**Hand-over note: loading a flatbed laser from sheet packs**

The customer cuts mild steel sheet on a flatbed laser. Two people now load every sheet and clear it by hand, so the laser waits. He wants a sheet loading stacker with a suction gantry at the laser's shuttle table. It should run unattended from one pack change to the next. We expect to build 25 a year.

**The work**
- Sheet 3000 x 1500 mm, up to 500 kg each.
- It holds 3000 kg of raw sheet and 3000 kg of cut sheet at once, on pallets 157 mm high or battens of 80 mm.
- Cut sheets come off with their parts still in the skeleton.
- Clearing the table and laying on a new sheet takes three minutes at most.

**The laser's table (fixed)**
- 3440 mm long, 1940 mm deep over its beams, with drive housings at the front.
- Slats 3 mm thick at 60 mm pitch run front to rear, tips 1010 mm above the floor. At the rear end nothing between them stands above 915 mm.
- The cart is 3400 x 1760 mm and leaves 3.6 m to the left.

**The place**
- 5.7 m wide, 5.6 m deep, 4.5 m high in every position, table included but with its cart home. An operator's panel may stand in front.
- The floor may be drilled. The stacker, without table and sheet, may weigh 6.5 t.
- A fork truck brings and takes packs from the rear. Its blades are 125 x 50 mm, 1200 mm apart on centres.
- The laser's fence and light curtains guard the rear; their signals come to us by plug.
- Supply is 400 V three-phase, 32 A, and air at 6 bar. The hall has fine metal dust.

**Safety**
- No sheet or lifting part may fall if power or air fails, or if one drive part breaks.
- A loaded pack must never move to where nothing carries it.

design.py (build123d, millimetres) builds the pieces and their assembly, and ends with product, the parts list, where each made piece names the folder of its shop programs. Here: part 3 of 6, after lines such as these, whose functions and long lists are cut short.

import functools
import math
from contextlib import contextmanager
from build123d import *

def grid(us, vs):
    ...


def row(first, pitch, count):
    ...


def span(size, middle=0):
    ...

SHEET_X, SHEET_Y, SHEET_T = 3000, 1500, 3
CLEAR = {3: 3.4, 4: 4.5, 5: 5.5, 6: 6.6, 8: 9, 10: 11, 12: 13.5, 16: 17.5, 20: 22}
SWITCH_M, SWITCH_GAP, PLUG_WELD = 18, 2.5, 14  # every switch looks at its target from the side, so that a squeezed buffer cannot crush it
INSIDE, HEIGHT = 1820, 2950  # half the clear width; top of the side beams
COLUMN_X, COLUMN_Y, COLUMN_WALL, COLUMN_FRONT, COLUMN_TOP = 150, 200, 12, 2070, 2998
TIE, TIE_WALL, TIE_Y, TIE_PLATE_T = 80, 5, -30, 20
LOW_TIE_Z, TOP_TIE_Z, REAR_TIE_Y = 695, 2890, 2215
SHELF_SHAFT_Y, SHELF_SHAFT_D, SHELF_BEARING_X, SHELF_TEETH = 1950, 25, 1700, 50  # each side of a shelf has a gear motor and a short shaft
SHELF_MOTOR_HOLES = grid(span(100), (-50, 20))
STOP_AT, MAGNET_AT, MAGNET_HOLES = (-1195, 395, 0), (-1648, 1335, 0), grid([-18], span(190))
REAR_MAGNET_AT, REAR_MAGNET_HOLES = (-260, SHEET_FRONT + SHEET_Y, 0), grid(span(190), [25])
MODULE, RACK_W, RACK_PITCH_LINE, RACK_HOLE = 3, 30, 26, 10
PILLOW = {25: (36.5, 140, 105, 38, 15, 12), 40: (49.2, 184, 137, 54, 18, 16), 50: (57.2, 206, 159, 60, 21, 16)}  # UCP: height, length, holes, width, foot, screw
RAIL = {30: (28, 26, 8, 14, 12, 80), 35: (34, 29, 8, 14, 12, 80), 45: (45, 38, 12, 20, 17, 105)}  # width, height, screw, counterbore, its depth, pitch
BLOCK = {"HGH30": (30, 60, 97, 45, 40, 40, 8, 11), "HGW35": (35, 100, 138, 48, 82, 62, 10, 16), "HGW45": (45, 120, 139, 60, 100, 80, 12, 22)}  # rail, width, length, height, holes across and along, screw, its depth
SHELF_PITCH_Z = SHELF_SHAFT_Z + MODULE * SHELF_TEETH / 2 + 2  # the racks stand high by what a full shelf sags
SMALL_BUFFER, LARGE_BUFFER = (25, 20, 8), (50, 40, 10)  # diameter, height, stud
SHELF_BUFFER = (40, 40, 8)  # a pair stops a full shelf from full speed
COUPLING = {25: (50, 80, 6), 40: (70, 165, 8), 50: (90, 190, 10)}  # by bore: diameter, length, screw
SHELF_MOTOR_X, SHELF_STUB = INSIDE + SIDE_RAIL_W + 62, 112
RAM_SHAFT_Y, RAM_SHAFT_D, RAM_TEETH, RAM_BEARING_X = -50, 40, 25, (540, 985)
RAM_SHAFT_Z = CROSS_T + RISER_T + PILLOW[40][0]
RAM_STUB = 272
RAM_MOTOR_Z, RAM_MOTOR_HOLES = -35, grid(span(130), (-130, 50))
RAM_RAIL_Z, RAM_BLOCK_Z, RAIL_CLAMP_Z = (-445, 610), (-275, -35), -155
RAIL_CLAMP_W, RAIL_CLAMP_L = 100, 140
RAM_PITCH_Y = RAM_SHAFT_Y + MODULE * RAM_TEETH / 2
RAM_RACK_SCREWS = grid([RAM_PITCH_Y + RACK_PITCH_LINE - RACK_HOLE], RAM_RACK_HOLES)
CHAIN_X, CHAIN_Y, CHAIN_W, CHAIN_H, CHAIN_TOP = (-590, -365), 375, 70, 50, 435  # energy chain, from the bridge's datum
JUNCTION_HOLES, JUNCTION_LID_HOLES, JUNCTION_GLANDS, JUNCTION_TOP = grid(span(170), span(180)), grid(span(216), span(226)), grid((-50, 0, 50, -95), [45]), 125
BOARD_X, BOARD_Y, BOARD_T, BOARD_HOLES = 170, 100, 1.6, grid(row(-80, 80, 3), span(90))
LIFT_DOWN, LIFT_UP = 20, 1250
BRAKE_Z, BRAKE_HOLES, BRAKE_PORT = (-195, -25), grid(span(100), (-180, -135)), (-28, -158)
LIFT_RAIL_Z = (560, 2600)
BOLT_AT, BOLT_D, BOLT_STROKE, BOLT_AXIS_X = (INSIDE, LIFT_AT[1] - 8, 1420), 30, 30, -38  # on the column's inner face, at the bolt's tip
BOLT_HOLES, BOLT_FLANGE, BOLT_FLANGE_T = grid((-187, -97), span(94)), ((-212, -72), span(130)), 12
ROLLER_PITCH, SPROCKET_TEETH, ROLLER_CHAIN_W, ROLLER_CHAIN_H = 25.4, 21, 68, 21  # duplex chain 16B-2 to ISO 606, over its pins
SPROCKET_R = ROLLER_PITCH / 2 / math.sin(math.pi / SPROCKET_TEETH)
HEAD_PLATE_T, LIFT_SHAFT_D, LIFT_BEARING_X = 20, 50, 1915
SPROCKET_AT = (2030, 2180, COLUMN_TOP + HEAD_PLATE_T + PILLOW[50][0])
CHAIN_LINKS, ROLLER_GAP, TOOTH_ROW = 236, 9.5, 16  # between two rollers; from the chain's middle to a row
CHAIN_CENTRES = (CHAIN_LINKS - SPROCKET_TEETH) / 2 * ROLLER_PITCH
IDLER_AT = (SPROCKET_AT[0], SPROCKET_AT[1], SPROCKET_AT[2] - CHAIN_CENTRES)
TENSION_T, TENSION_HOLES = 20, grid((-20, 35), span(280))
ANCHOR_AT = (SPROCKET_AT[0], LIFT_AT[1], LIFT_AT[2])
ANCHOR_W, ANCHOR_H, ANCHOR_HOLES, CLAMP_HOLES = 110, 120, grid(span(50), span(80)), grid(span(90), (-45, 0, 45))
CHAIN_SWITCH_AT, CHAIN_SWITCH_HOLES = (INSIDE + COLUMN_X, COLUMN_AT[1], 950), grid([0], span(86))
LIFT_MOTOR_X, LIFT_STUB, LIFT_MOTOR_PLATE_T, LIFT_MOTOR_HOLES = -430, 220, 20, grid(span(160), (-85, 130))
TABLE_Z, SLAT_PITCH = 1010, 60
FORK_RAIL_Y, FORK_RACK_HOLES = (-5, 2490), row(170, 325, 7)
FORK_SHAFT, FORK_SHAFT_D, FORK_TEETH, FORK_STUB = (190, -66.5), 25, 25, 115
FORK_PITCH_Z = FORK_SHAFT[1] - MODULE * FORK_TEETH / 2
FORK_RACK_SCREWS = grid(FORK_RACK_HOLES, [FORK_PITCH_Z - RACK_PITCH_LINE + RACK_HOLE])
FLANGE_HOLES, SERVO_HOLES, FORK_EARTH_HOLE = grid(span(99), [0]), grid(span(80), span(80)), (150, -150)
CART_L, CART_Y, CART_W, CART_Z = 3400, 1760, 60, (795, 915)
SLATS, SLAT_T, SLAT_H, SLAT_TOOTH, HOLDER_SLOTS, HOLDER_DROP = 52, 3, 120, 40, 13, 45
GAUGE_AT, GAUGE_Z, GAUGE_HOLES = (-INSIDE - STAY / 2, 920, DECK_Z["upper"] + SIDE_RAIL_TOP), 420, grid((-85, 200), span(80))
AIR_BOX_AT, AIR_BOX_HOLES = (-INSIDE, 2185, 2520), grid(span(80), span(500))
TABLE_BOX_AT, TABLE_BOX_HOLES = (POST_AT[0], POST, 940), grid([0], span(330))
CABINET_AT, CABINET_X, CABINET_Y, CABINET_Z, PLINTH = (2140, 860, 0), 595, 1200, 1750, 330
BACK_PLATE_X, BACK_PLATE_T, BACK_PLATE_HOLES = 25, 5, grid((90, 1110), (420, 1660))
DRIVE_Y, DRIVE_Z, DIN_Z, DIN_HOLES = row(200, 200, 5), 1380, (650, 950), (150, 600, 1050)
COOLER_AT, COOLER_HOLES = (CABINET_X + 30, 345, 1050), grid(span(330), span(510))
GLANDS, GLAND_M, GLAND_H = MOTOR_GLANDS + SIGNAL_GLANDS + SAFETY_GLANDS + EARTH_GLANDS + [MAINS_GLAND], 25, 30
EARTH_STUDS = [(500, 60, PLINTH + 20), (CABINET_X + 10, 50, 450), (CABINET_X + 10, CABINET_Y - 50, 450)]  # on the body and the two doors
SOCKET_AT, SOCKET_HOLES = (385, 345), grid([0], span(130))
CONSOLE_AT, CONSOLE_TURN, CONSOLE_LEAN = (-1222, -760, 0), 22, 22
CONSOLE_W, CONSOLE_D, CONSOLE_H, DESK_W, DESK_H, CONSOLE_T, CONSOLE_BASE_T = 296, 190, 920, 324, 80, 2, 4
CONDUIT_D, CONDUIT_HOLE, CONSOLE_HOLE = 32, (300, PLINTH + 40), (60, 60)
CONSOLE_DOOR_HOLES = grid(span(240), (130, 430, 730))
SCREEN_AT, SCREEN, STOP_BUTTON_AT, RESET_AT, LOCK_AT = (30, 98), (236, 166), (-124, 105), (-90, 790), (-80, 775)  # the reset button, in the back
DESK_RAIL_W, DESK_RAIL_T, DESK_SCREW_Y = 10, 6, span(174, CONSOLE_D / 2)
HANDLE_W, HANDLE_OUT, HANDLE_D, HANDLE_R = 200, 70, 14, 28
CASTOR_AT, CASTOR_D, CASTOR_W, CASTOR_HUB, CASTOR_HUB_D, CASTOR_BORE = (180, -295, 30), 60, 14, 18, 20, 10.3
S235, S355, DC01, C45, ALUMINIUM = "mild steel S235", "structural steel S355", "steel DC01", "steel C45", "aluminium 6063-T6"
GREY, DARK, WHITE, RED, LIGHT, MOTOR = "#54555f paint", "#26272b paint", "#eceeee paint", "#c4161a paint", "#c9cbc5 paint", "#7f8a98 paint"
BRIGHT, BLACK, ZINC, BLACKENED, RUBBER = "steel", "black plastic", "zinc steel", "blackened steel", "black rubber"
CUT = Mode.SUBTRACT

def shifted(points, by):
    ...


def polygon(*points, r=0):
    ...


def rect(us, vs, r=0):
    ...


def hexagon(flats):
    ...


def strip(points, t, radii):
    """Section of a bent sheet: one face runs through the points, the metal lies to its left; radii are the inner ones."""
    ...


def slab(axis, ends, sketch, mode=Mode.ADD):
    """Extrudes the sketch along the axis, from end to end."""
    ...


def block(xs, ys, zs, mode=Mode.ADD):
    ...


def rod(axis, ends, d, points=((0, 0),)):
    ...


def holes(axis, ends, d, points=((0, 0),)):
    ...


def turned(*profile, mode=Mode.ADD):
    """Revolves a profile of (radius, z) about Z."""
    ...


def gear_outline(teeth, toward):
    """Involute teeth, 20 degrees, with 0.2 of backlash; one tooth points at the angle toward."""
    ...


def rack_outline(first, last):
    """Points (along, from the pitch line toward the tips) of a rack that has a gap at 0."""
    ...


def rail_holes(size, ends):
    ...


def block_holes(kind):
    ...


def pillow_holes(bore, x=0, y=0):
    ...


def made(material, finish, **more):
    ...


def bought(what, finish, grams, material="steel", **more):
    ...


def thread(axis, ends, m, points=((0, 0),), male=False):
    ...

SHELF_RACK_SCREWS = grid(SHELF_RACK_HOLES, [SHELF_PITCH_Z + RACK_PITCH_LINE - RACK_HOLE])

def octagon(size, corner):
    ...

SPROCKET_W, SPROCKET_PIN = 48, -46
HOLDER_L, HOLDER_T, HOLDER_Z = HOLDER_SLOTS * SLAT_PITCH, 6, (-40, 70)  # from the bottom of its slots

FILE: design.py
@made(S235, "#a8957a paint")
def make_slat_holder():
    with BuildPart() as part:
        slab("y", span(HOLDER_T), rect(span(HOLDER_L - 16), HOLDER_Z))
        slab("y", span(HOLDER_T), [rect(span(HOLDER_T, x), (0, HOLDER_Z[1])) for x in row((SLAT_PITCH - HOLDER_L) / 2, SLAT_PITCH, HOLDER_SLOTS)], CUT)
    return part.part


@made(S235, "#57504a paint")
def make_slat():
    half = CART_Y / 2 - CART_W - 1
    tips = row(-20 * SLAT_TOOTH, SLAT_TOOTH, 41)
    teeth = [p for y in tips for p in ((y - SLAT_TOOTH / 2, -15), (y - 2, 0), (y + 2, 0))][1:]
    with BuildPart() as part:
        slab("x", span(SLAT_T), polygon((-half, -SLAT_H), (-half, -5), *teeth, (half, -5), (half, -SLAT_H - HOLDER_DROP), (half - 40, -SLAT_H - HOLDER_DROP), (half - 80, -SLAT_H)))
    return part.part


# ---------------------------------------------------------------- what the machine handles
@bought("steel sheet 3000 x 1500 x 3", "#2c2927 paint", 106000, prop=True)
def make_sheet():
    with BuildPart() as part:
        block(span(SHEET_X), (0, SHEET_Y), (0, SHEET_T))
    return part.part


@bought("laser-cut steel sheet 3000 x 1500 x 3", "#2c2927 paint", 100000, prop=True)
def make_cut_sheet():
    with BuildPart() as part:
        block(span(SHEET_X), (0, SHEET_Y), (0, SHEET_T))
        slab("z", (0, SHEET_T), [rect(span(620, x), span(30, y)) for x, y in grid((-1000, -300), (150, 300, 450))] + [rect(span(50, x), span(40, y)) for x, y in grid(row(250, 160, 7), (150, 300, 450))], CUT)
    return part.part


@bought("timber batten 80 x 80", "pine", 4600, "pine", prop=True)
def make_batten():
    with BuildPart() as part:
        block(span(80), (0, 1440), (0, 80))
    return part.part


@bought("wooden sheet pallet 2640 x 1290", "#ecd7a8 paint", 90000, "pine", prop=True)
def make_pallet():
    with BuildPart() as part:
        block(span(2640), (0, 1290), (135, 157))
        slab("z", (75, 135), [rect(span(2640), span(90, y)) for y in row(45, 300, 5)])
        slab("z", (0, 75), [rect(span(65, x), (-35, 1325)) for x in (-897, -267, 311, 905)])
        slab("y", (-35, 1325), [rect(span(24, x), (0, 8)) for x in (-897, -267, 311, 905)], CUT)
    return part.part


# ---------------------------------------------------------------- console: the pillar's pieces are sized along its lean
LEAN = math.tan(math.radians(CONSOLE_LEAN))
CONSOLE_TOP = CONSOLE_H - CONSOLE_T
DESK_Y = (-6, CONSOLE_D + 14)
DESK_HOLES = grid(span(CONSOLE_W + DESK_RAIL_W), DESK_SCREW_Y)


@made(S235, GREY)
def make_console_base():
    x = CASTOR_AT[0]
    with BuildPart() as part:
        slab("y", (-315, -40), strip([(-x, 45), (-x, 0), (x, 0), (x, 45)], CONSOLE_BASE_T, 4))
        half = [(x - 12, -40), (CONSOLE_W / 2 + 3, 0), (CONSOLE_W / 2 + 3, 210)]
        slab("z", (0, CONSOLE_BASE_T), polygon(*half, *[(-u, v) for u, v in half[::-1]]))
        holes("x", span(2 * x), 8, [CASTOR_AT[1:]])
    return part.part


@made(DC01, GREY)
def make_console_side():
    with BuildPart() as part:
        slab("x", span(CONSOLE_T), polygon((0, 0), (CONSOLE_D, -CONSOLE_D * LEAN), (CONSOLE_D, CONSOLE_TOP), (0, CONSOLE_TOP)))
    return part.part


@made(DC01, GREY)
def make_console_front():
    with BuildPart() as part:
        slab("y", (0, CONSOLE_T), rect(span(CONSOLE_W - 2 * CONSOLE_T), (0, CONSOLE_TOP)))
        slab("y", (0, CONSOLE_T), rect(span(216), (60, 810), 10), CUT)
        holes("y", (0, CONSOLE_T), CLEAR[6], CONSOLE_DOOR_HOLES)
    return part.part


@made(DC01, GREY)
def make_console_back():
    with BuildPart() as part:
        slab("y", (-CONSOLE_T, 0), rect(span(CONSOLE_W - 2 * CONSOLE_T), (1 - CONSOLE_D * LEAN, CONSOLE_TOP)))
        holes("y", (-CONSOLE_T, 0), 40, [CONSOLE_HOLE])
        holes("y", (-CONSOLE_T, 0), 12.1, [RESET_AT])
    return part.part


@made(DC01, GREY)
def make_console_door():
    with BuildPart() as part:
        slab("y", (-CONSOLE_T, 0), rect(span(264), (35, 830), 6))
        holes("y", (-CONSOLE_T, 0), CLEAR[5], CONSOLE_DOOR_HOLES)
        holes("y", (-CONSOLE_T, 0), 22, [LOCK_AT])
    return part.part


@made(DC01, "#7b818e paint")
def make_console_desk():
    x, (front, rear), bend = DESK_W / 2, DESK_Y, 2 * CONSOLE_T
    with BuildPart() as part:
        slab("y", (front + bend, rear - bend), strip([(x, -DESK_H), (x, 0), (-x, 0), (-x, -DESK_H)], CONSOLE_T, 2))
        slab("x", (bend - x, x - bend), strip([(rear, -DESK_H), (rear, 0), (front, 0), (front, -DESK_H)], CONSOLE_T, 2))
        slab("z", (-CONSOLE_T, 0), rect(span(SCREEN[0] - 16, SCREEN_AT[0]), span(SCREEN[1] - 16, SCREEN_AT[1])), CUT)
        holes("z", (-CONSOLE_T, 0), 22.3, [STOP_BUTTON_AT])  # IEC 60947-5-1 mounting hole
        holes("z", (-CONSOLE_T, 0), CLEAR[4], DESK_HOLES)
    return part.part


@made(S235, GREY)
def make_desk_rail():
    with BuildPart() as part:
        slab("y", (0, CONSOLE_D), rect(span(DESK_RAIL_W), (-DESK_RAIL_T, 0)))
        holes("z", (-DESK_RAIL_T, 0), 4, grid([0], DESK_SCREW_Y))
    return part.part


@made(S235, DARK)
def make_console_handle():
    x = HANDLE_W / 2
    with BuildPart() as part:
        with BuildLine() as path:
            FilletPolyline((-x, 0), (-x, -HANDLE_OUT), (x, -HANDLE_OUT), (x, 0), radius=HANDLE_R)
        with BuildSketch(Plane((-x, 0, 0), z_dir=(0, -1, 0))):
            Circle(HANDLE_D / 2)
        sweep(path=path.line)
    return part.part


@made("acetal (POM)", "#d8d4cc plastic")
def make_console_wheel():
    hub, top = CASTOR_HUB, CASTOR_HUB + CASTOR_W
    with BuildPart() as part:
        turned((CASTOR_BORE / 2, 0), (CASTOR_HUB_D / 2, 0), (CASTOR_HUB_D / 2, hub), (CASTOR_D / 2, hub), (CASTOR_D / 2, top), (CASTOR_BORE / 2, top))
    return part.part


PANEL = "touch panel 10 inch, 24 V 12 W, with mounting clamp frame"


@bought(PANEL, "#f2f4f6 plastic", 1200, "PC-ABS")
def make_touch_panel():
    with BuildPart() as part:
        slab("z", (0, 5), rect(span(SCREEN[0]), span(SCREEN[1]), 5))
        block(span(SCREEN[0] - 17), span(SCREEN[1] - 17), (-45, 0))
        block(span(190), span(120), (4, 5), CUT)
    return part.part


@bought(PANEL, "#c3cfe0 plastic", 60, "PC")
def make_touch_screen():
    with BuildPart() as part:
        block(span(187), span(117), (4, 5))
    return part.part


STOP_BUTTON = "emergency stop button 22 mm, two NC contacts, with yellow collar and clamp ring"


@bought(STOP_BUTTON, "#f5d800 plastic", 70, "PA6")
def make_stop_collar():
    with BuildPart() as part:
        turned((0, -50), (11, -50), (11, 0), (30, 0), (30, 3), (14, 5), (14, 14), (0, 14))
    return part.part


@bought(STOP_BUTTON, "#e02a1e plastic", 15, "PA6")
def make_stop_button():
    with BuildPart() as part:
        turned((0, 14), (13, 14), (20, 22), (20, 30), (14, 34), (0, 35))
    return part.part


@bought("reset push button 12 mm, 24 V, with clamp ring", "chrome", 10, "stainless steel 304")
def make_reset_button():
    with BuildPart() as part:
        turned((0, -22), (6, -22), (6, 0), (7, 0), (7, 2), (4, 2), (4, 4), (0, 4))
    return part.part


@bought("shoulder screw ISO 7379 10 x 32, M8", ZINC, 35, threads=thread("z", (0, -13), 8, male=True))
def make_castor_axle():
    top = CASTOR_HUB + CASTOR_W + 0.3
    with BuildPart() as part:
        turned((0, -13), (4, -13), (4, 0), (5, 0), (5, top), (8, top), (8, top + 7), (0, top + 7))
        slab("z", (top + 3, top + 7), hexagon(5), CUT)
    return part.part


@bought("cam lock 22 mm with key ring and spring clip", "chrome", 80, "zinc")
def make_console_lock():
    with BuildPart() as part:
        turned((0, -25), (10.9, -25), (10.9, 0), (15, 0), (14, 5), (0, 5))
        block(span(3), span(10), (5, 22))
        with Locations(Pos(0, -18, 20)):
            Torus(20, 3.5)
    return part.part


# ---------------------------------------------------------------- cabinet
ENCLOSURE = "control enclosure 1200 x 1420 x 600 with plinth and two doors, IP54"
ROOF_EYES = grid((60, CABINET_X - 170), (65, CABINET_Y - 65))
PLINTH_ANCHORS = grid((42, CABINET_X - 42), (42, CABINET_Y - 42))


@bought(ENCLOSURE, LIGHT, 105000, threads=thread("x", (BACK_PLATE_X, 5), 8, BACK_PLATE_HOLES) + thread("z", (CABINET_Z, CABINET_Z - 10), GLAND_M, GLANDS) + thread("z", (CABINET_Z, CABINET_Z - 10), 5, shifted(SOCKET_HOLES, SOCKET_AT)))
def make_cabinet():
    with BuildPart() as part:
        block((0, CABINET_X), (0, CABINET_Y), (0, CABINET_Z))
        block((2, CABINET_X - 2), (2, CABINET_Y - 2), (PLINTH + 2, CABINET_Z - 2), CUT)
        block((2, CABINET_X - 2), (2, CABINET_Y - 2), (0, PLINTH - 2), CUT)
        block((CABINET_X - 2, CABINET_X), (25, CABINET_Y - 25), (PLINTH + 25, CABINET_Z - 25), CUT)
        slab("y", (0, 1), rect((0, CABINET_X), span(3, PLINTH)), CUT)
        rod("y", (-1, 0), 14, grid((280, CABINET_X - 16), (PLINTH + 14, 620)))
        slab("z", (0, 4), [rect(span(80, x), span(80, y)) for x, y in PLINTH_ANCHORS])
        holes("z", (0, 4), CLEAR[12], PLINTH_ANCHORS)  # for M12 floor anchors
        rod("z", (PLINTH, EARTH_STUDS[0][2]), 8, [EARTH_STUDS[0][:2]])
        rod("x", (2, BACK_PLATE_X), 24, BACK_PLATE_HOLES)
        holes("x", (4, BACK_PLATE_X), 8, BACK_PLATE_HOLES)
        rod("z", (CABINET_Z - 10, CABINET_Z - 2), 45, GLANDS)
        holes("z", (CABINET_Z - 10, CABINET_Z), GLAND_M, GLANDS)
        rod("z", (CABINET_Z - 10, CABINET_Z - 2), 14, shifted(SOCKET_HOLES, SOCKET_AT))
        holes("z", (CABINET_Z - 10, CABINET_Z), 5, shifted(SOCKET_HOLES, SOCKET_AT))
        holes("z", (CABINET_Z - 2, CABINET_Z), 30, [SOCKET_AT])
        holes("x", (0, 2), 40, [CONDUIT_HOLE])
        rod("z", (CABINET_Z, CABINET_Z + 12), 30, ROOF_EYES)
        with Locations(*[Pos(x, y, CABINET_Z + 30) * Rot(0, 90, 0) for x, y in ROOF_EYES]):
            Torus(20, 6)
    return part.part


DOOR_W, DOOR_Z = CABINET_Y / 2 - 4, (10, CABINET_Z - 4)
ISOLATOR_AT = (CABINET_Y / 2 + 110, 1450)


def cabinet_door(front, stud):
    block((CABINET_X, CABINET_X + 30), (front, front + DOOR_W), DOOR_Z)
    block((CABINET_X, CABINET_X + 28), (front + 2, front + DOOR_W - 2), (DOOR_Z[0] + 2, DOOR_Z[1] - 2), CUT)
    rod("x", (stud[0], CABINET_X + 28), 8, [stud[1:]])


@bought(ENCLOSURE, LIGHT, 15000)
def make_cooler_door():
    skin = CABINET_X + 28, CABINET_X + 30
    with BuildPart() as part:
        cabinet_door(2, EARTH_STUDS[1])
        holes("x", skin, CLEAR[8], shifted(COOLER_HOLES, COOLER_AT[1:]))
        slab("x", skin, [rect(span(280, COOLER_AT[1]), span(160, COOLER_AT[2] + z)) for z in (-150, 150)], CUT)
        for z in (110, 880, 1600):
            rod("z", span(80, z), 14, [(CABINET_X + 8, -4)])
    return part.part


@bought(ENCLOSURE, LIGHT, 15000)
def make_cabinet_door():
    with BuildPart() as part:
        cabinet_door(CABINET_Y / 2 + 2, EARTH_STUDS[2])
        block((CABINET_X + 30, CABINET_X + 48), span(30, CABINET_Y / 2 + 45), span(160, 1050))
        holes("x", (CABINET_X + 28, CABINET_X + 30), 22.3, [ISOLATOR_AT])
    return part.part


@bought("enclosure cooler 230 V 500 W with thermostat", LIGHT, 24000, threads=thread("x", (0, 16), 8, COOLER_HOLES))
def make_cooler():
    with BuildPart() as part:
        block((0, 245), span(390), span(575))
        slab("z", (283, 288), [rect((70, 210), span(14, y)) for y in row(-150, 25, 13)], CUT)
        slab("x", (240, 245), [rect(span(300), span(12, z)) for z in row(-230, 25, 8)], CUT)
        holes("x", (0, 16), 8, COOLER_HOLES)
    return part.part


@bought("main isolator 400 V 32 A, door mounted, with clamp ring", "#e02a1e plastic", 250, "PA6")
def make_isolator():
    with BuildPart() as part:
        rod("x", (-60, 0), 22)
        slab("x", (0, 10), rect(span(66), span(66), 6))
        block((10, 34), span(14), span(56))
    return part.part


@bought("cable gland M25 x 1.5 with strain relief", BLACK, 20, "PA6", threads=thread("z", (0, -10), GLAND_M, male=True))
def make_cable_gland():
    with BuildPart() as part:
        turned((9, -10), (GLAND_M / 2, -10), (GLAND_M / 2, 0), (17, 0), (17, 20), (12, GLAND_H), (9, GLAND_H))
    return part.part


@bought("conduit gland M40 for 32 mm conduit, with clamp ring", "#d9d6cf plastic", 45, "PA6")
def make_conduit_gland():
    bore = CONDUIT_D / 2
    with BuildPart() as part:
        turned((bore, -12), (19.9, -12), (19.9, 0), (24, 0), (24, 24), (bore + 3, 30), (bore, 30))
    return part.part


@bought("cable lug DIN 46235, 16 mm2, M8", "chrome", 12, "copper")
def make_earth_lug():
    with BuildPart() as part:
        slab("y", (-2, 0), rect(span(14), (-9, 16), 2))
        rod("z", (14, 36), 9, [(0, -5)])
        holes("y", (-2, 0), 8.4)
    return part.part


@bought("heavy-duty connector 24 B, 24 V, for the laser's signals and stop circuit", MOTOR, 450, "aluminium")
def make_laser_socket():
    with BuildPart() as part:
        slab("z", (0, 4), rect(span(43), span(142), 4))
        slab("x", span(43), polygon((-58, 4), (58, 4), (58, 75), (35, 100), (-35, 100), (-58, 75)))
        for y in span(70):
            block(span(55), span(22, y), (15, 42))
        holes("z", (0, 4), CLEAR[5], SOCKET_HOLES)
    return part.part


@bought("CEE plug 400 V 32 A, five poles", "#c4161a plastic", 280, "PA6")
def make_mains_plug():
    with BuildPart() as part:
        rod("y", (0, 50), 36)
        rod("y", (50, 140), 72)
        rod("y", (140, 186), 57)
        holes("y", (146, 186), 51)
        rod("y", (146, 182), 6, [(15 * math.cos(k * 0.4 * math.pi), 15 * math.sin(k * 0.4 * math.pi)) for k in range(5)])
    return part.part


DRIVE_HOLES = grid([0], span(290))


@made(S235, ZINC)
def make_back_plate():
    x = 0, BACK_PLATE_T
    with BuildPart() as part:
        slab("x", x, rect((60, CABINET_Y - 60), (400, 1690), 5))
        holes("x", x, 10.5, BACK_PLATE_HOLES)
        holes("x", x, 5, [(y + u, DRIVE_Z + v) for y in DRIVE_Y for u, v in DRIVE_HOLES] + grid(DIN_HOLES, DIN_Z))
    return part.part


@bought("servo inverter 400 V 9.5 A with safe torque off, brake output and braking resistor", "#3a3d42 plastic", 3200, "PC-ABS")
def make_axis_drive():
    with BuildPart() as part:
        block((0, 210), span(95), span(260))
        block((0, 3), span(95), span(310))
        slab("z", (126, 130), [rect(span(8, x), span(70)) for x in row(30, 20, 5)], CUT)
        holes("x", (0, 3), CLEAR[5], DRIVE_HOLES)
    return part.part


@bought("top-hat rail EN 60715 35 x 7.5", ZINC, 330)
def make_din_rail():
    with BuildPart() as part:
        slab("y", (120, 1080), polygon((0, -13.5), (6.5, -13.5), (6.5, -17.5), (7.5, -17.5), (7.5, -12.5), (1, -12.5), (1, 12.5), (7.5, 12.5), (7.5, 17.5), (6.5, 17.5), (6.5, 13.5), (0, 13.5)))
        holes("x", (0, 1), CLEAR[5], grid(DIN_HOLES, [0]))
    return part.part


def rail_device(width, height, depth, ways):
    """A unit that clips on the top-hat rail, with its rows of terminals."""
    block((2, depth), span(width), span(height))
    block((2, 7.5), span(width), span(35), CUT)
    slab("x", (depth - 14, depth), [rect(span(width / ways - 2, y), span(16, z)) for y in row((width / ways - width) / 2, width / ways, ways) for z in span(height - 16)], CUT)


@bought("PLC 24 V 12 W with 32 inputs, 16 outputs and fieldbus, rail clip", "#3a3d42 plastic", 900, "PC-ABS")
def make_controller():
    with BuildPart() as part:
        rail_device(260, 100, 85, 8)
    return part.part


@bought("power supply 400 V to 24 V 10 A, rail clip", "aluminium", 1000, "aluminium")
def make_power_supply():
    with BuildPart() as part:
        rail_device(65, 125, 130, 3)
    return part.part


@bought("configurable two-channel safety relay 24 V 4 W, 20 inputs, off-delay outputs, rail clip", "#f5d800 plastic", 300, "PA6")
def make_safety_relay():
    with BuildPart() as part:
        rail_device(45, 100, 120, 3)
    return part.part


@bought("contactor 400 V 25 A, coil 24 V, rail clip", "#8c9096 plastic", 550, "PA6")
def make_contactor():
    with BuildPart() as part:
        rail_device(45, 85, 105, 3)
    return part.part


@bought("circuit breaker, three poles, 400 V 16 A, rail clip", "#e4e4e0 plastic", 380, "PA6")
def make_circuit_breaker():
    with BuildPart() as part:
        rail_device(54, 90, 78, 3)
    return part.part


@bought("circuit breaker, one pole, 230 V 6 A, rail clip", "#e4e4e0 plastic", 120, "PA6")
def make_cooler_breaker():
    with BuildPart() as part:
        rail_device(18, 90, 78, 1)
    return part.part


@bought("electronic fuse 24 V, four channels of 3 A, rail clip", "#8c9096 plastic", 170, "PA6")
def make_fuse_module():
    with BuildPart() as part:
        rail_device(45, 90, 115, 3)
    return part.part


@bought("terminal strip 400 V 32 A with earth terminals, rail clip", "#8c9096 plastic", 500, "PA6")
def make_terminal_strip():
    with BuildPart() as part:
        rail_device(300, 70, 50, 12)
    return part.part


JUNCTION = "steel terminal box 240 x 250 x 90 with lid, IP65"
JUNCTION_D, BOARD_Y_AT = 88, 12


@bought(JUNCTION, GREY, 2200, threads=thread("y", (BOARD_Y_AT, 3), 3, BOARD_HOLES) + thread("y", (JUNCTION_D, JUNCTION_D - 14), 5, JUNCTION_LID_HOLES) + thread("z", (JUNCTION_TOP, JUNCTION_TOP - 10), GLAND_M, JUNCTION_GLANDS))
def make_junction_box():
    with BuildPart() as part:
        slab("y", (0, JUNCTION_D), rect(span(240), span(250), 6))
        slab("y", (2, JUNCTION_D), rect(span(236), span(246), 4), CUT)
        slab("y", (JUNCTION_D - 16, JUNCTION_D), [rect(span(22, x), span(22, z)) for x, z in JUNCTION_LID_HOLES])
        rod("y", (2, BOARD_Y_AT), 7, BOARD_HOLES)
        holes("y", (3, BOARD_Y_AT), 3, BOARD_HOLES)
        holes("y", (JUNCTION_D - 16, JUNCTION_D), 5, JUNCTION_LID_HOLES)
        holes("y", (0, 2), CLEAR[6], JUNCTION_HOLES)
        rod("z", (JUNCTION_TOP - 10, JUNCTION_TOP - 2), 40, JUNCTION_GLANDS)
        holes("z", (JUNCTION_TOP - 10, JUNCTION_TOP), GLAND_M, JUNCTION_GLANDS)
    return part.part

@bought(JUNCTION, GREY, 900)
def make_junction_lid():
    with BuildPart() as part:
        slab("y", (JUNCTION_D, JUNCTION_D + 2), rect(span(240), span(250), 6))
        holes("y", (JUNCTION_D, JUNCTION_D + 2), CLEAR[5], JUNCTION_LID_HOLES)
    return part.part


@bought("air service box G1/2: filter regulator, pressure switch, dump valve and rail brake valve 24 V 3 W", "#d5d4dc paint", 9000)
def make_air_box():
    with BuildPart() as part:
        slab("y", span(150), rect((0, 230), span(460), 8))
        block((0, 4), span(120), span(530))
        rod("y", (-90, -75), 36, [(190, 75)])
        rod("z", (-265, -230), 21, [(170, 0)])  # G1/2 inlet for the shop's air
        holes("x", (0, 4), CLEAR[8], AIR_BOX_HOLES)
    return part.part


@bought("table interlock box 24 V 2 W with light barrier", DARK, 2500)
def make_table_box():
    with BuildPart() as part:
        slab("z", span(300), rect((-145, 30), (0, 100), 6))
        block(span(40), (0, 4), span(360))
        rod("y", (-2, 0), 9, grid((-135, -80), [-15]))
        holes("y", (0, 4), CLEAR[8], TABLE_BOX_HOLES)
    return part.part


@bought("reflector column for the table's light barrier", DARK, 900, "aluminium")
def make_barrier_reflector():
    with BuildPart() as part:
        block((-20, 105), (0, 4), span(360))
        slab("z", (-135, 180), rect((75, 105), (0, 30), 3))
        holes("y", (0, 4), CLEAR[8], TABLE_BOX_HOLES)
    return part.part


@bought("roller lever position switch 24 V, positive opening", "#e02a1e plastic", 180, "PA6")
def make_chain_switch():
    """Its roller leans on the chain's front run, and falls forward when the chain goes slack. Lever and body are drawn as one"""
    roller, chain = (SPROCKET_AT[1] - PLATE_R + 10 - CHAIN_SWITCH_AT[1], 65), SPROCKET_AT[0] - CHAIN_SWITCH_AT[0]
    with BuildPart() as part:
        block((0, 5), span(30), span(100))
        slab("x", (0, 40), rect(span(40), span(70), 4))
        slab("x", (40, 45), polygon((-6, 14), (6, 26), (roller[0] + 2, roller[1] + 7), (roller[0] - 6, roller[1] - 4)))
        rod("x", (40, chain + 6), 20, [roller])
        holes("x", (0, 5), CLEAR[5], CHAIN_SWITCH_HOLES)
    return part.part


GAUGE_VALVE_HOLES, GAUGE_CYLINDER_HOLES = grid((-95, -5), [0]), grid((115, 215), [0])


@bought("sheet thickness gauge 24 V 2 W, its measuring jaw on a slide of 160 stroke with end switch", DARK, 6000, "aluminium", threads=thread("z", (0, 14), 8, GAUGE_HOLES) + thread("z", (30, 16), 6, GAUGE_VALVE_HOLES) + thread("z", (105, 91), 6, GAUGE_CYLINDER_HOLES))
def make_gauge_body():
    with BuildPart() as part:
        block((-110, 232), span(110), (0, 30))
        block((10, 225), span(80), (30, 105))
        block((190, 232), span(80), (42, 74), CUT)  # the jaw, drawn back; it reaches 30 over the lifted sheet's edge
        holes("z", (0, 14), 8, GAUGE_HOLES)
        holes("z", (16, 30), 6, GAUGE_VALVE_HOLES)
        holes("z", (91, 105), 6, GAUGE_CYLINDER_HOLES)
    return part.part


@bought("valve block 24 V 4 W, two valves, with pressure regulator", "aluminium", 1800, "aluminium")
def make_gauge_valves():
    with BuildPart() as part:
        block((-105, 5), span(90), (30, 155))
        slab("y", (-45, -40), [rect((-105, 5), span(4, z)) for z in (60, 92, 124)], CUT)
        rod("x", (-70, 80), 36, [(-25, 172)])
        holes("z", (30, 40), CLEAR[6], GAUGE_VALVE_HOLES)
        holes("z", (40, 190), 11, GAUGE_VALVE_HOLES)
    return part.part


@bought("compact air cylinder 25 x 50 that closes the measuring jaw", "aluminium", 700, "aluminium")
def make_gauge_cylinder():
    with BuildPart() as part:
        block((105, 235), span(44), (105, 143))
        holes("z", (105, 115), CLEAR[6], GAUGE_CYLINDER_HOLES)
        holes("z", (115, 143), 11, GAUGE_CYLINDER_HOLES)
    return part.part


@bought("permanent sheet separator magnet, 330 high", "#3d414c paint", 14000)
def make_separator_magnet():
    with BuildPart() as part:
        block(span(84), span(220), (0, 8))
        slab("y", span(160), polygon((-40, 8), (40, 8), (40, 330), (10, 330), (-40, 140)))
        holes("z", (0, 8), CLEAR[8], MAGNET_HOLES)
    return part.part


@bought("permanent sheet separator magnet, 270 high", DARK, 9000)
def make_rear_magnet():
    with BuildPart() as part:
        block(span(220), (2, 52), (0, 8))
        block(span(155), (2, 42), (8, 270))
        holes("z", (0, 8), CLEAR[8], REAR_MAGNET_HOLES)
    return part.part


# ---------------------------------------------------------------- bought drives and guides
def finned_motor(axis, ends, d, centre):
    """An induction motor's ribbed frame, with the cowl over brake, fan and encoder at its second end."""
    middle = ends[0] + 0.55 * (ends[1] - ends[0])
    fins = [(centre[0] + r * math.cos(a), centre[1] + r * math.sin(a)) for k in range(20) for r, a in ((r, math.radians(18 * k + e)) for r, e in ((d / 2 - 12, -5), (d / 2, -2), (d / 2, 2), (d / 2 - 12, 5)))]
    slab(axis, (ends[0], middle), polygon(*fins))
    rod(axis, (middle, ends[1]), d + 4, [centre])


RAM_MOTOR = "bevel gearbox motor 400 V 2.2 kW 1450 rpm, 35:1, 480 N m, brake 20 N m, absolute encoder"
RAM_AXIS = (RAM_SHAFT_Y, RAM_SHAFT_Z)


@bought(RAM_MOTOR, MOTOR, 55000, "cast iron", threads=thread("z", (RAM_MOTOR_Z, RAM_MOTOR_Z + 24), 12, RAM_MOTOR_HOLES))
def make_ram_gear_motor():
    with BuildPart() as part:
        slab("x", span(176), rect((-165, 90), (RAM_MOTOR_Z, 195), 12))
        slab("y", (-165, -160), rect(span(140), (0, 178), 14), CUT)
        slab("y", (-168, -160), polygon(*shifted(octagon(116, 26), (0, 89))))
        rod("y", (-172, -160), 14, grid(span(104), (22, 156)))
        rod("x", span(192), 110, [RAM_AXIS])
        finned_motor("y", (90, 520), 176, (0, 105))
        block(span(112), (130, 250), (175, 245))
        holes("x", span(192), RAM_SHAFT_D + 0.1, [RAM_AXIS])
        holes("z", (RAM_MOTOR_Z, RAM_MOTOR_Z + 24), 12, RAM_MOTOR_HOLES)
    return part.part


def output_shaft(ends, d, collar):
    """A gearbox's output along X, with a shoulder on each side of the case."""
    rod("x", ends, d)
    for side in (-1, 1):
        rod("x", (side * (collar + 0.1), side * (collar + 10)), d + 14)


@bought(RAM_MOTOR, BRIGHT, 5500)
def make_ram_motor_output():
    with BuildPart() as part:
        output_shaft(span(2 * RAM_STUB), RAM_SHAFT_D, 96)
    return part.part


def clamp_coupling(bore):
    """A slit sleeve with its own screws."""
    d, length, m = COUPLING[bore]
    count = 4 if bore < 40 else 6
    screws = grid(row(length / count / 2 - length / 2, length / count, count), [-(d + bore) / 4 + 0.5])
    rod("x", span(length), d)
    holes("x", span(length), bore)
    block(span(length), (-d, 0), span(2), CUT)
    holes("z", (1.5 * m, d), 1.5 * m + 2, screws)
    rod("z", span(3 * m), m, screws)
    rod("z", (1.5 * m, 2.5 * m), 1.5 * m + 1, screws)


@bought("rigid clamp coupling 25 mm, 450 N m", BRIGHT, 900)
def make_small_coupling():
    with BuildPart() as part:
        clamp_coupling(25)
    return part.part


@bought("rigid clamp coupling 40 mm, 1000 N m", BRIGHT, 3200)
def make_ram_coupling():
    with BuildPart() as part:
        clamp_coupling(RAM_SHAFT_D)
    return part.part


@bought("rigid clamp coupling 50 mm, 2000 N m", BRIGHT, 6400)
def make_lift_coupling():
    with BuildPart() as part:
        clamp_coupling(LIFT_SHAFT_D)
    return part.part


BOLT = "air cylinder 40 x 30 with guided locking bolt, 20 kN across, valve 24 V 2 W and two end switches"
PISTON_D, PISTON_Y = 40, (-190, -170)


@bought(BOLT, MOTOR, 6200)
def make_bolt_cylinder():
    axis = [(BOLT_AXIS_X, 0)]
    with BuildPart() as part:
        block((-72, 0), (BOLT_FLANGE[0][0], 0), span(64))
        slab("x", (-BOLT_FLANGE_T, 0), rect(*BOLT_FLANGE))
        holes("y", (PISTON_Y[0], PISTON_Y[1] + BOLT_STROKE), PISTON_D + 0.1, axis)
        holes("y", (PISTON_Y[1], 0), BOLT_D + 0.1, axis)
        holes("x", (-BOLT_FLANGE_T, 0), CLEAR[12], BOLT_HOLES)
    return part.part


@bought(BOLT, BRIGHT, 1100)
def make_locking_bolt():
    with BuildPart() as part:
        rod("y", PISTON_Y, PISTON_D, [(BOLT_AXIS_X, 0)])
        rod("y", (PISTON_Y[1], 0), BOLT_D, [(BOLT_AXIS_X, 0)])
        chamfer(part.edges().sort_by(Axis.Y)[-1], 3)
    return part.part


LIFT_MOTOR = "bevel gearbox motor 400 V 3 kW 1450 rpm, 78:1, 1450 N m, double output shaft 50, brake 55 N m, absolute encoder"
LIFT_MOTOR_FOOT = TOP_TIE_Z + TIE / 2 + LIFT_MOTOR_PLATE_T - SPROCKET_AT[2]


@bought(LIFT_MOTOR, "#b9c0cc paint", 88000, "cast iron", threads=thread("z", (LIFT_MOTOR_FOOT, LIFT_MOTOR_FOOT + 28), 16, LIFT_MOTOR_HOLES))
def make_lift_gear_motor():
    with BuildPart() as part:
        slab("x", span(200), rect((-120, 170), (LIFT_MOTOR_FOOT, 175), 16))
        finned_motor("y", (170, 640), 196, (0, 60))
        block((80, 150), (230, 350), span(110, 60))
        holes("x", span(200), LIFT_SHAFT_D + 0.1)
        holes("z", (LIFT_MOTOR_FOOT, LIFT_MOTOR_FOOT + 28), 16, LIFT_MOTOR_HOLES)
    return part.part


@bought(LIFT_MOTOR, BRIGHT, 7000)
def make_lift_motor_output():
    with BuildPart() as part:
        output_shaft(span(2 * LIFT_STUB), LIFT_SHAFT_D, 100)
    return part.part


# Each gives 88 N m, 1170 N at the rack. With its flywheel fan, the brake stops a full shelf with under 100 N m at the output.
SHELF_MOTOR = "worm gearbox motor 400 V 0.37 kW 1400 rpm, 60:1, 140 N m, output shaft 25, flywheel fan, brake 2 N m, absolute encoder"


@bought(SHELF_MOTOR, DARK, 15000, "aluminium", threads=thread("x", (-52, -36), 8, SHELF_MOTOR_HOLES) + thread("x", (52, 36), 8, SHELF_MOTOR_HOLES))
def make_shelf_gear_motor():
    with BuildPart() as part:
        slab("x", span(104), rect((-72, 64), (-102, 72), 16))
        rod("y", (-100, -72), 100, [(0, -63)])
        finned_motor("y", (-100, -400), 140, (0, -63))
        block(span(80), (-230, -140), (-10, 45))
        holes("x", span(104), SHELF_SHAFT_D + 0.1)
        for side in (-1, 1):
            holes("x", (side * 52, side * 36), 8, SHELF_MOTOR_HOLES)
    return part.part


@bought(SHELF_MOTOR, BRIGHT, 900)
def make_shelf_motor_output():
    with BuildPart() as part:
        output_shaft((-SHELF_STUB, 62), SHELF_SHAFT_D, 52)
    return part.part


FORK_MOTOR = "servo gearbox motor 400 V 1 kW 3000 rpm, 35:1, 100 N m, double output shaft 25, brake 3 N m, absolute encoder"


@bought(FORK_MOTOR, DARK, 10500, "aluminium", threads=thread("x", (-55, -39), 8, SERVO_HOLES))
def make_fork_servo():
    with BuildPart() as part:
        slab("x", span(110), rect(span(110), span(110), 8))
        slab("z", (-110, -55), rect(span(90), span(90), 8))
        slab("z", (-290, -110), polygon(*octagon(80, 10)))  # 80 mm servo flange
        rod("y", (40, 65), 24, grid([0], (-215, -260)))
        holes("x", span(110), FORK_SHAFT_D + 0.1)
        holes("x", (-55, -39), 8, SERVO_HOLES)
    return part.part


@bought(FORK_MOTOR, BRIGHT, 700)
def make_fork_servo_output():
    with BuildPart() as part:
        output_shaft(span(2 * FORK_STUB), FORK_SHAFT_D, 55)
    return part.part


RAM_RACK, SHELF_RACK, FORK_RACK = (f"rack and pinion set, module 3, {what}" for what in ("25 teeth, 40 bore, hardened and ground", "50 teeth, 25 bore", "25 teeth with clamp hub, 25 bore"))


@bought(RAM_RACK, "#8f8577 paint", 4900)
def make_ram_rack():
    with BuildPart() as part:
        slab("x", span(RACK_W), polygon(*[(RAM_PITCH_Y - v, RAM_SHAFT_Z + u) for u, v in rack_outline(-22, 64)]))
        holes("x", span(RACK_W), CLEAR[8], RAM_RACK_SCREWS)
    return part.part


@bought(RAM_RACK, BRIGHT, 1200)
def make_ram_pinion():
    with BuildPart() as part:
        slab("x", span(RACK_W - 2), gear_outline(RAM_TEETH, 0))
        rod("x", (-50, 0), 62)
        holes("x", span(100), RAM_SHAFT_D)
        holes("z", span(62), 12, [(-32, 0)])
    return part.part


@bought(SHELF_RACK, BLACKENED, 10900)
def make_shelf_rack():
    with BuildPart() as part:
        slab("x", (-RACK_W, 0), polygon(*[(SHELF_SHAFT_Y + u, SHELF_PITCH_Z - v) for u, v in rack_outline(-191, 5)]))
        holes("x", (-RACK_W, 0), CLEAR[8], SHELF_RACK_SCREWS)
    return part.part


@bought(SHELF_RACK, BLACKENED, 4100)
def make_shelf_pinion():
    with BuildPart() as part:
        slab("x", span(RACK_W - 2), gear_outline(SHELF_TEETH, 90))
        rod("x", (-44, 0), 50)
        holes("x", span(88), SHELF_SHAFT_D)
        holes("y", span(50), 8, [(-30, 0)])
    return part.part


@bought(FORK_RACK, BLACKENED, 12700)
def make_fork_rack():
    with BuildPart() as part:
        slab("x", (-RACK_W, 0), polygon(*[(FORK_SHAFT[0] + u, FORK_PITCH_Z + v) for u, v in rack_outline(-6, 212)]))
        holes("x", (-RACK_W, 0), CLEAR[8], FORK_RACK_SCREWS)
    return part.part


@bought(FORK_RACK, BRIGHT, 1000)
def make_fork_pinion():
    with BuildPart() as part:
        slab("x", (-RACK_W + 1, -3), gear_outline(FORK_TEETH, -90))
        rod("x", (-55, -RACK_W + 1), 40)
        holes("x", (-55, 0), FORK_SHAFT_D)
    return part.part


PLATE_R = SPROCKET_R - ROLLER_CHAIN_H / 2  # where the chain's plates bear


def sprocket_teeth():
    tooth = [(SPROCKET_R - 8, -0.42), (SPROCKET_R - 2, -0.22), (SPROCKET_R + 7, -0.07), (SPROCKET_R + 7, 0.07), (SPROCKET_R - 2, 0.22), (SPROCKET_R - 8, 0.42)]
    rod("x", span(SPROCKET_W), 2 * PLATE_R)
    for x in span(2 * TOOTH_ROW):
        slab("x", span(15, x), polygon(*[(r * math.cos(a := 2 * math.pi * (k + e) / SPROCKET_TEETH), r * math.sin(a)) for k in range(SPROCKET_TEETH) for r, e in tooth]))


@bought("duplex sprocket 16B-2, 21 teeth, 50 bore", BLACKENED, 7800)
def make_lift_sprocket():
    with BuildPart() as part:
        sprocket_teeth()
        rod("x", (-68, 0), 90)
        holes("x", span(136), LIFT_SHAFT_D)
        holes("z", span(90), 16, [(SPROCKET_PIN, 0)])
    return part.part


IDLER = "duplex idler sprocket 16B-2, 21 teeth, on ball bearings"
IDLER_BACK, IDLER_FRONT = INSIDE + COLUMN_X + TENSION_T - IDLER_AT[0], 26


@bought(IDLER, BLACKENED, 6200)
def make_idler_sprocket():
    with BuildPart() as part:
        sprocket_teeth()
        holes("x", span(SPROCKET_W), 47.1)
    return part.part


@bought(IDLER, BRIGHT, 700)
def make_idler_hub():
    with BuildPart() as part:
        rod("x", (IDLER_BACK, IDLER_FRONT), 47)
        rod("x", (IDLER_BACK, -SPROCKET_W / 2 - 0.1), 56)
        rod("x", (SPROCKET_W / 2 + 0.1, IDLER_FRONT), 56)
        holes("x", (IDLER_BACK, IDLER_FRONT), 16.2)
    return part.part


@bought("duplex roller chain 16B-2, 236 links, 25.4 mm pitch", "#4b4843 paint", 32500)
def make_lift_chain():
    # The chain is drawn at rest, so the rollers that go round the sprockets, and those of the rear run that move with the clamp's pins, are left out
    def loop(r):
        arcs = [Edge.make_three_point_arc((side * r, z), (0, z + side * r), (-side * r, z)) for side, z in ((1, 0), (-1, -CHAIN_CENTRES))]
        return Wire([arcs[0], Edge.make_line((-r, 0), (-r, -CHAIN_CENTRES)), arcs[1], Edge.make_line((r, -CHAIN_CENTRES), (r, 0))])
    outer = PLATE_R + ROLLER_CHAIN_H
    gaps = row(-3.5 * ROLLER_PITCH, -ROLLER_PITCH, 101)
    low, high = span(ANCHOR_H, ANCHOR_AT[2] - SPROCKET_AT[2])
    with BuildPart() as part:
        slab("x", span(ROLLER_CHAIN_W), Face(loop(outer), [loop(PLATE_R)]))
        slab("y", span(2 * outer), [rect(span(17, x), z) for x in span(2 * TOOTH_ROW) for z in [(outer, -64), (64 - CHAIN_CENTRES, -CHAIN_CENTRES - outer)] + [span(ROLLER_GAP, z) for z in gaps]], CUT)
        slab("y", (0, outer), [rect(span(17, x), (low - LIFT_DOWN, high + LIFT_UP)) for x in span(2 * TOOTH_ROW)], CUT)
    return part.part


CHAIN_END_L = 110
CHAIN_SEATS = CHAIN_X[0] - CHAIN_H / 2, CHAIN_X[1] + CHAIN_H / 2


@bought("end bracket for energy chain 50 x 70, with strain relief and brass inserts", BLACK, 140, "PA6", threads=thread("x", (-CHAIN_H / 2, 8 - CHAIN_H / 2), 6, grid(span(40), [20])))
def make_chain_end():
    with BuildPart() as part:
        slab("z", (0, CHAIN_END_L), rect(span(CHAIN_H), span(CHAIN_W), 3))
        block(span(CHAIN_H - 16), span(CHAIN_W - 14), (0, CHAIN_END_L), CUT)
        for y in span(CHAIN_W):
            block(span(CHAIN_H), span(5, y), span(4, 60), CUT)
        holes("x", (-CHAIN_H / 2, 8 - CHAIN_H / 2), 6, grid(span(40), [20]))
    return part.part


def rail_section(size, play=0):
    w, h = RAIL[size][0] / 2 + play, RAIL[size][1]
    half = [(w, 0), (w, 0.35 * h), (w - 3, 0.45 * h), (w - 3, 0.65 * h), (w, 0.75 * h), (w, h + play)]
    return polygon(*half, *[(-x, y) for x, y in half[::-1]])


def profile_rail(size, ends):
    """Along Z, its seat on y = 0."""
    _, h, m, bore, depth, _ = RAIL[size]
    slab("z", ends, rail_section(size))
    holes("y", (0, h), CLEAR[m], grid([0], rail_holes(size, ends)))
    holes("y", (h - depth, h), bore, grid([0], rail_holes(size, ends)))


def guide_block(kind):
    size, w, length, h, _, _, m, depth = BLOCK[kind]
    body = 2 * size + size // 4 * (w > 2 * size)
    block(span(body), (6, h - 1), span(length))
    block(span(w), (h - 16, h), span(length - 24))
    slab("z", span(length), rail_section(size, 0.05), CUT)
    holes("y", (h - depth, h), m, block_holes(kind))


def block_threads(kind):
    return thread("y", (BLOCK[kind][3], BLOCK[kind][3] - BLOCK[kind][7]), BLOCK[kind][6], block_holes(kind))


RAM_GUIDE, FORK_GUIDE, LIFT_GUIDE = "profile rail guide size 30, blocks HGH30CA", "profile rail guide size 35, blocks HGW35HC", "profile rail guide size 45, blocks HGW45CC"


@bought(RAM_GUIDE, "#4a4948 paint", 4700)
def make_ram_rail():
    with BuildPart() as part:
        profile_rail(30, RAM_RAIL_Z)
    return part.part


@bought(RAM_GUIDE, BRIGHT, 880, threads=block_threads("HGH30"))
def make_ram_block():
    with BuildPart() as part:
        guide_block("HGH30")
    return part.part


@bought("spring-applied tandem rail clamp, size 30, wide body, 7.7 kN, released by air", DARK, 3300, threads=block_threads("HGH30"))
def make_rail_clamp():
    h = BLOCK["HGH30"][3]
    with BuildPart() as part:
        block(span(RAIL_CLAMP_W), (6, h), span(RAIL_CLAMP_L))
        slab("z", span(RAIL_CLAMP_L), rect(span(RAIL[30][0] + 0.6), (0, RAIL[30][1] + 0.5)), CUT)
        holes("y", (h - BLOCK["HGH30"][7], h), 8, block_holes("HGH30"))
    return part.part


@bought(FORK_GUIDE, BRIGHT, 15700)
def make_fork_rail():
    with BuildPart() as part:
        profile_rail(35, FORK_RAIL_Y)
    return part.part


@bought(FORK_GUIDE, BRIGHT, 2060, threads=block_threads("HGW35"))
def make_fork_block():
    with BuildPart() as part:
        guide_block("HGW35")
    return part.part


@bought(LIFT_GUIDE, BRIGHT, 21200)
def make_lift_rail():
    with BuildPart() as part:
        profile_rail(45, LIFT_RAIL_Z)
    return part.part


@bought(LIFT_GUIDE, BRIGHT, 2790, threads=block_threads("HGW45"))
def make_lift_block():
    with BuildPart() as part:
        guide_block("HGW45")
    return part.part


BRAKE_H = BLOCK["HGW45"][3]


@bought("spring-applied rail brake, size 45, 7.7 kN, released by air", DARK, 5200, threads=thread("y", (BRAKE_H, BRAKE_H - 22), 12, BRAKE_HOLES))
def make_lift_brake():
    with BuildPart() as part:
        block(span(120), (6, BRAKE_H), BRAKE_Z)
        slab("z", BRAKE_Z, rect(span(RAIL[45][0] + 0.6), (0, RAIL[45][1] + 0.5)), CUT)
        holes("y", (BRAKE_H - 22, BRAKE_H), 12, BRAKE_HOLES)
    return part.part


def pillow_housing(bore):
    h, length, _, w, foot, m = PILLOW[bore]
    block(span(w), span(length), (-h, foot - h))
    slab("x", span(w - 16), polygon((-h, foot - h), (h, foot - h), (h - 2, 0), (2 - h, 0)))
    rod("x", span(w - 14), 2 * h - 2)
    holes("x", span(w), bore + 14.1)
    holes("z", (-h, foot - h), CLEAR[m], pillow_holes(bore))


def bearing_insert(bore, seat):
    """The inner ring with its locking collars."""
    rod("x", span(seat + 16), bore + 14)
    for side in (-1, 1):
        rod("x", (side * (seat / 2 + 0.1), side * (seat / 2 + 8)), bore + 18)
    holes("x", span(seat + 16), bore)


BLUE = "#2b6f94 paint"
UCP = {bore: f"pillow block ball bearing UCP2{bore // 5:02d} with clamp collar" for bore in PILLOW}


@bought(UCP[25], BLUE, 650, "cast iron")
def make_shelf_pillow_block():
    with BuildPart() as part:
        pillow_housing(25)
    return part.part


@bought(UCP[25], BRIGHT, 150)
def make_shelf_bearing_ring():
    with BuildPart() as part:
        bearing_insert(25, PILLOW[25][3] - 14)
    return part.part


@bought(UCP[40], BLUE, 1600, "cast iron")
def make_ram_pillow_block():
    with BuildPart() as part:
        pillow_housing(40)
    return part.part


@bought(UCP[40], BRIGHT, 400)
def make_ram_bearing_ring():
    with BuildPart() as part:
        bearing_insert(40, PILLOW[40][3] - 14)
    return part.part


@bought(UCP[50], BLUE, 2200, "cast iron")
def make_lift_pillow_block():
    with BuildPart() as part:
        pillow_housing(50)
    return part.part


@bought(UCP[50], BRIGHT, 550)
def make_lift_bearing_ring():
    with BuildPart() as part:
        bearing_insert(50, PILLOW[50][3] - 14)
    return part.part


UCFL, FLANGE_W = "flange ball bearing UCFL205 with clamp collar", 26


@bought(UCFL, BLUE, 480, "cast iron")
def make_fork_flange_bearing():
    with BuildPart() as part:
        slab("x", (FLANGE_W / 2 - 14, FLANGE_W / 2), polygon((-65, -9), (-14, -34), (14, -34), (65, -9), (65, 9), (14, 34), (-14, 34), (-65, 9)))
        rod("x", span(FLANGE_W), 66)
        holes("x", span(FLANGE_W), FORK_SHAFT_D + 14.1)
        holes("x", span(FLANGE_W), CLEAR[12], FLANGE_HOLES)
    return part.part


@bought(UCFL, BRIGHT, 150)
def make_fork_bearing_ring():
    with BuildPart() as part:
        rod("x", (-FLANGE_W / 2 - 8, FLANGE_W / 2 + 4), FORK_SHAFT_D + 14)
        for ends in ((-FLANGE_W / 2 - 8, -FLANGE_W / 2 - 0.1), (FLANGE_W / 2 + 0.1, FLANGE_W / 2 + 4)):
            rod("x", ends, FORK_SHAFT_D + 17)
        holes("x", span(FLANGE_W + 16), FORK_SHAFT_D)
    return part.part


def buffer(d, h, m):
    turned((0, -11), (m / 2, -11), (m / 2, 0), (d / 2, 0), (d / 2, h - 3), (d / 2 - 3, h), (0, h))


@bought("polyurethane buffer 25 x 20 with M8 stud", RUBBER, 25, "TPU", threads=thread("z", (0, -11), 8, male=True))
def make_small_buffer():
    with BuildPart() as part:
        buffer(*SMALL_BUFFER)
    return part.part


@bought("polyurethane buffer 40 x 40 with M8 stud", RUBBER, 70, "TPU", threads=thread("z", (0, -11), 8, male=True))
def make_shelf_buffer():
    with BuildPart() as part:
        buffer(*SHELF_BUFFER)
    return part.part


@bought("polyurethane buffer 50 x 40 with M10 stud", RUBBER, 130, "TPU", threads=thread("z", (0, -11), 10, male=True))
def make_large_buffer():
    with BuildPart() as part:
        buffer(*LARGE_BUFFER)
    return part.part


SWITCH_L = 76


@bought("inductive proximity switch M18 x 1, 24 V PNP, flush, 5 mm range, M12 plug", "chrome", 70, "brass", threads=thread("z", (0, -60), SWITCH_M, male=True))
def make_proximity_switch():
    with BuildPart() as part:
        turned((0, 0), (9, 0), (9, -60), (6, -60), (6, -SWITCH_L), (0, -SWITCH_L))
    return part.part


@bought("lock nut M18 x 1 for a proximity switch", "chrome", 6, "brass", threads=thread("z", (0, 4), SWITCH_M))
def make_switch_nut():
    with BuildPart() as part:
        slab("z", (0, 4), hexagon(24))
        holes("z", (0, 4), SWITCH_M)
    return part.part


# ---------------------------------------------------------------- standard fasteners
CAP, HEX, BUTTON, PAN, NUT, THIN_NUT, NYLOC, WASHER, PIN = "ISO4762", "ISO4017", "ISO7380", "ISO7045", "ISO4032", "ISO4035", "ISO7040", "ISO7089", "coiled spring pin ISO 8748"
FLATS = {8: 13, 10: 16, 12: 18, 16: 24, 20: 30}
HEADS = {CAP: {5: (8.5, 5, 4), 6: (10, 6, 5), 8: (13, 8, 6), 10: (16, 10, 8), 12: (18, 12, 10), 16: (24, 16, 14), 20: (30, 20, 17)}, BUTTON: {4: (7.6, 2.2, 2.5), 5: (9.5, 2.75, 3), 6: (10.5, 3.3, 4), 8: (14, 4.4, 5)}, PAN: {3: (5.6, 2.4, 2)},
         HEX: {8: 5.3, 10: 6.4, 12: 7.5, 16: 10, 20: 12.5}, NUT: {8: 6.8, 20: 18}, THIN_NUT: {20: 10}, NYLOC: {8: 6.8}, WASHER: {8: (8.4, 16, 1.6), 12: (13, 24, 2.5), 16: (17, 30, 3)}}


def make_fastener(standard, m, length=0):
    with BuildPart() as part:
        if standard == PIN:
            rod("z", (0, length), m + 0.04)  # drawn solid, and with only a part of its spring
        elif standard == WASHER:
            bore, d, t = HEADS[WASHER][m]
            turned((bore / 2, 0), (d / 2, 0), (d / 2, t), (bore / 2, t))
        elif standard in (NUT, THIN_NUT, NYLOC):
            slab("z", (0, HEADS[standard][m]), hexagon(FLATS[m]))
            holes("z", (0, HEADS[standard][m]), m)
            if standard == NYLOC:
                turned((m / 2, 6.8), (6.1, 6.8), (5.2, 9.2), (m / 2, 9.2))
        elif standard == HEX:
            rod("z", (-length, 0), m)
            slab("z", (0, HEADS[HEX][m]), hexagon(FLATS[m]))
        else:
            d, h, key = HEADS[standard][m]
            crown = [(d / 2, h)] if standard == CAP else [(d / 2, 0.3 * h), (0.35 * d, 0.8 * h), (0.25 * d, h)]
            turned((0, -length), (m / 2, -length), (m / 2, 0), (d / 2, 0), *crown, (0, h))
            slab("z", (0.45 * h, h), hexagon(key), CUT)
    return part.part


# ---------------------------------------------------------------- placing, joining and the order of assembly
PLACES, BODIES, JOINS, ORDER = {}, {"frame": []}, [], []
JOINTS, DRIVES, COUPLES, FOLLOWERS, STOPS, MOUNTED = [], [], [], [], [], []
OPEN_STEPS = [ORDER]
RIGHT, LEFT = 1, -1
UP, DOWN, FRONT, REAR, OUT, IN = (0, 0, 1), (0, 0, -1), (0, -1, 0), (0, 1, 0), (1, 0, 0), (-1, 0, 0)  # OUT and IN as on the right-hand side
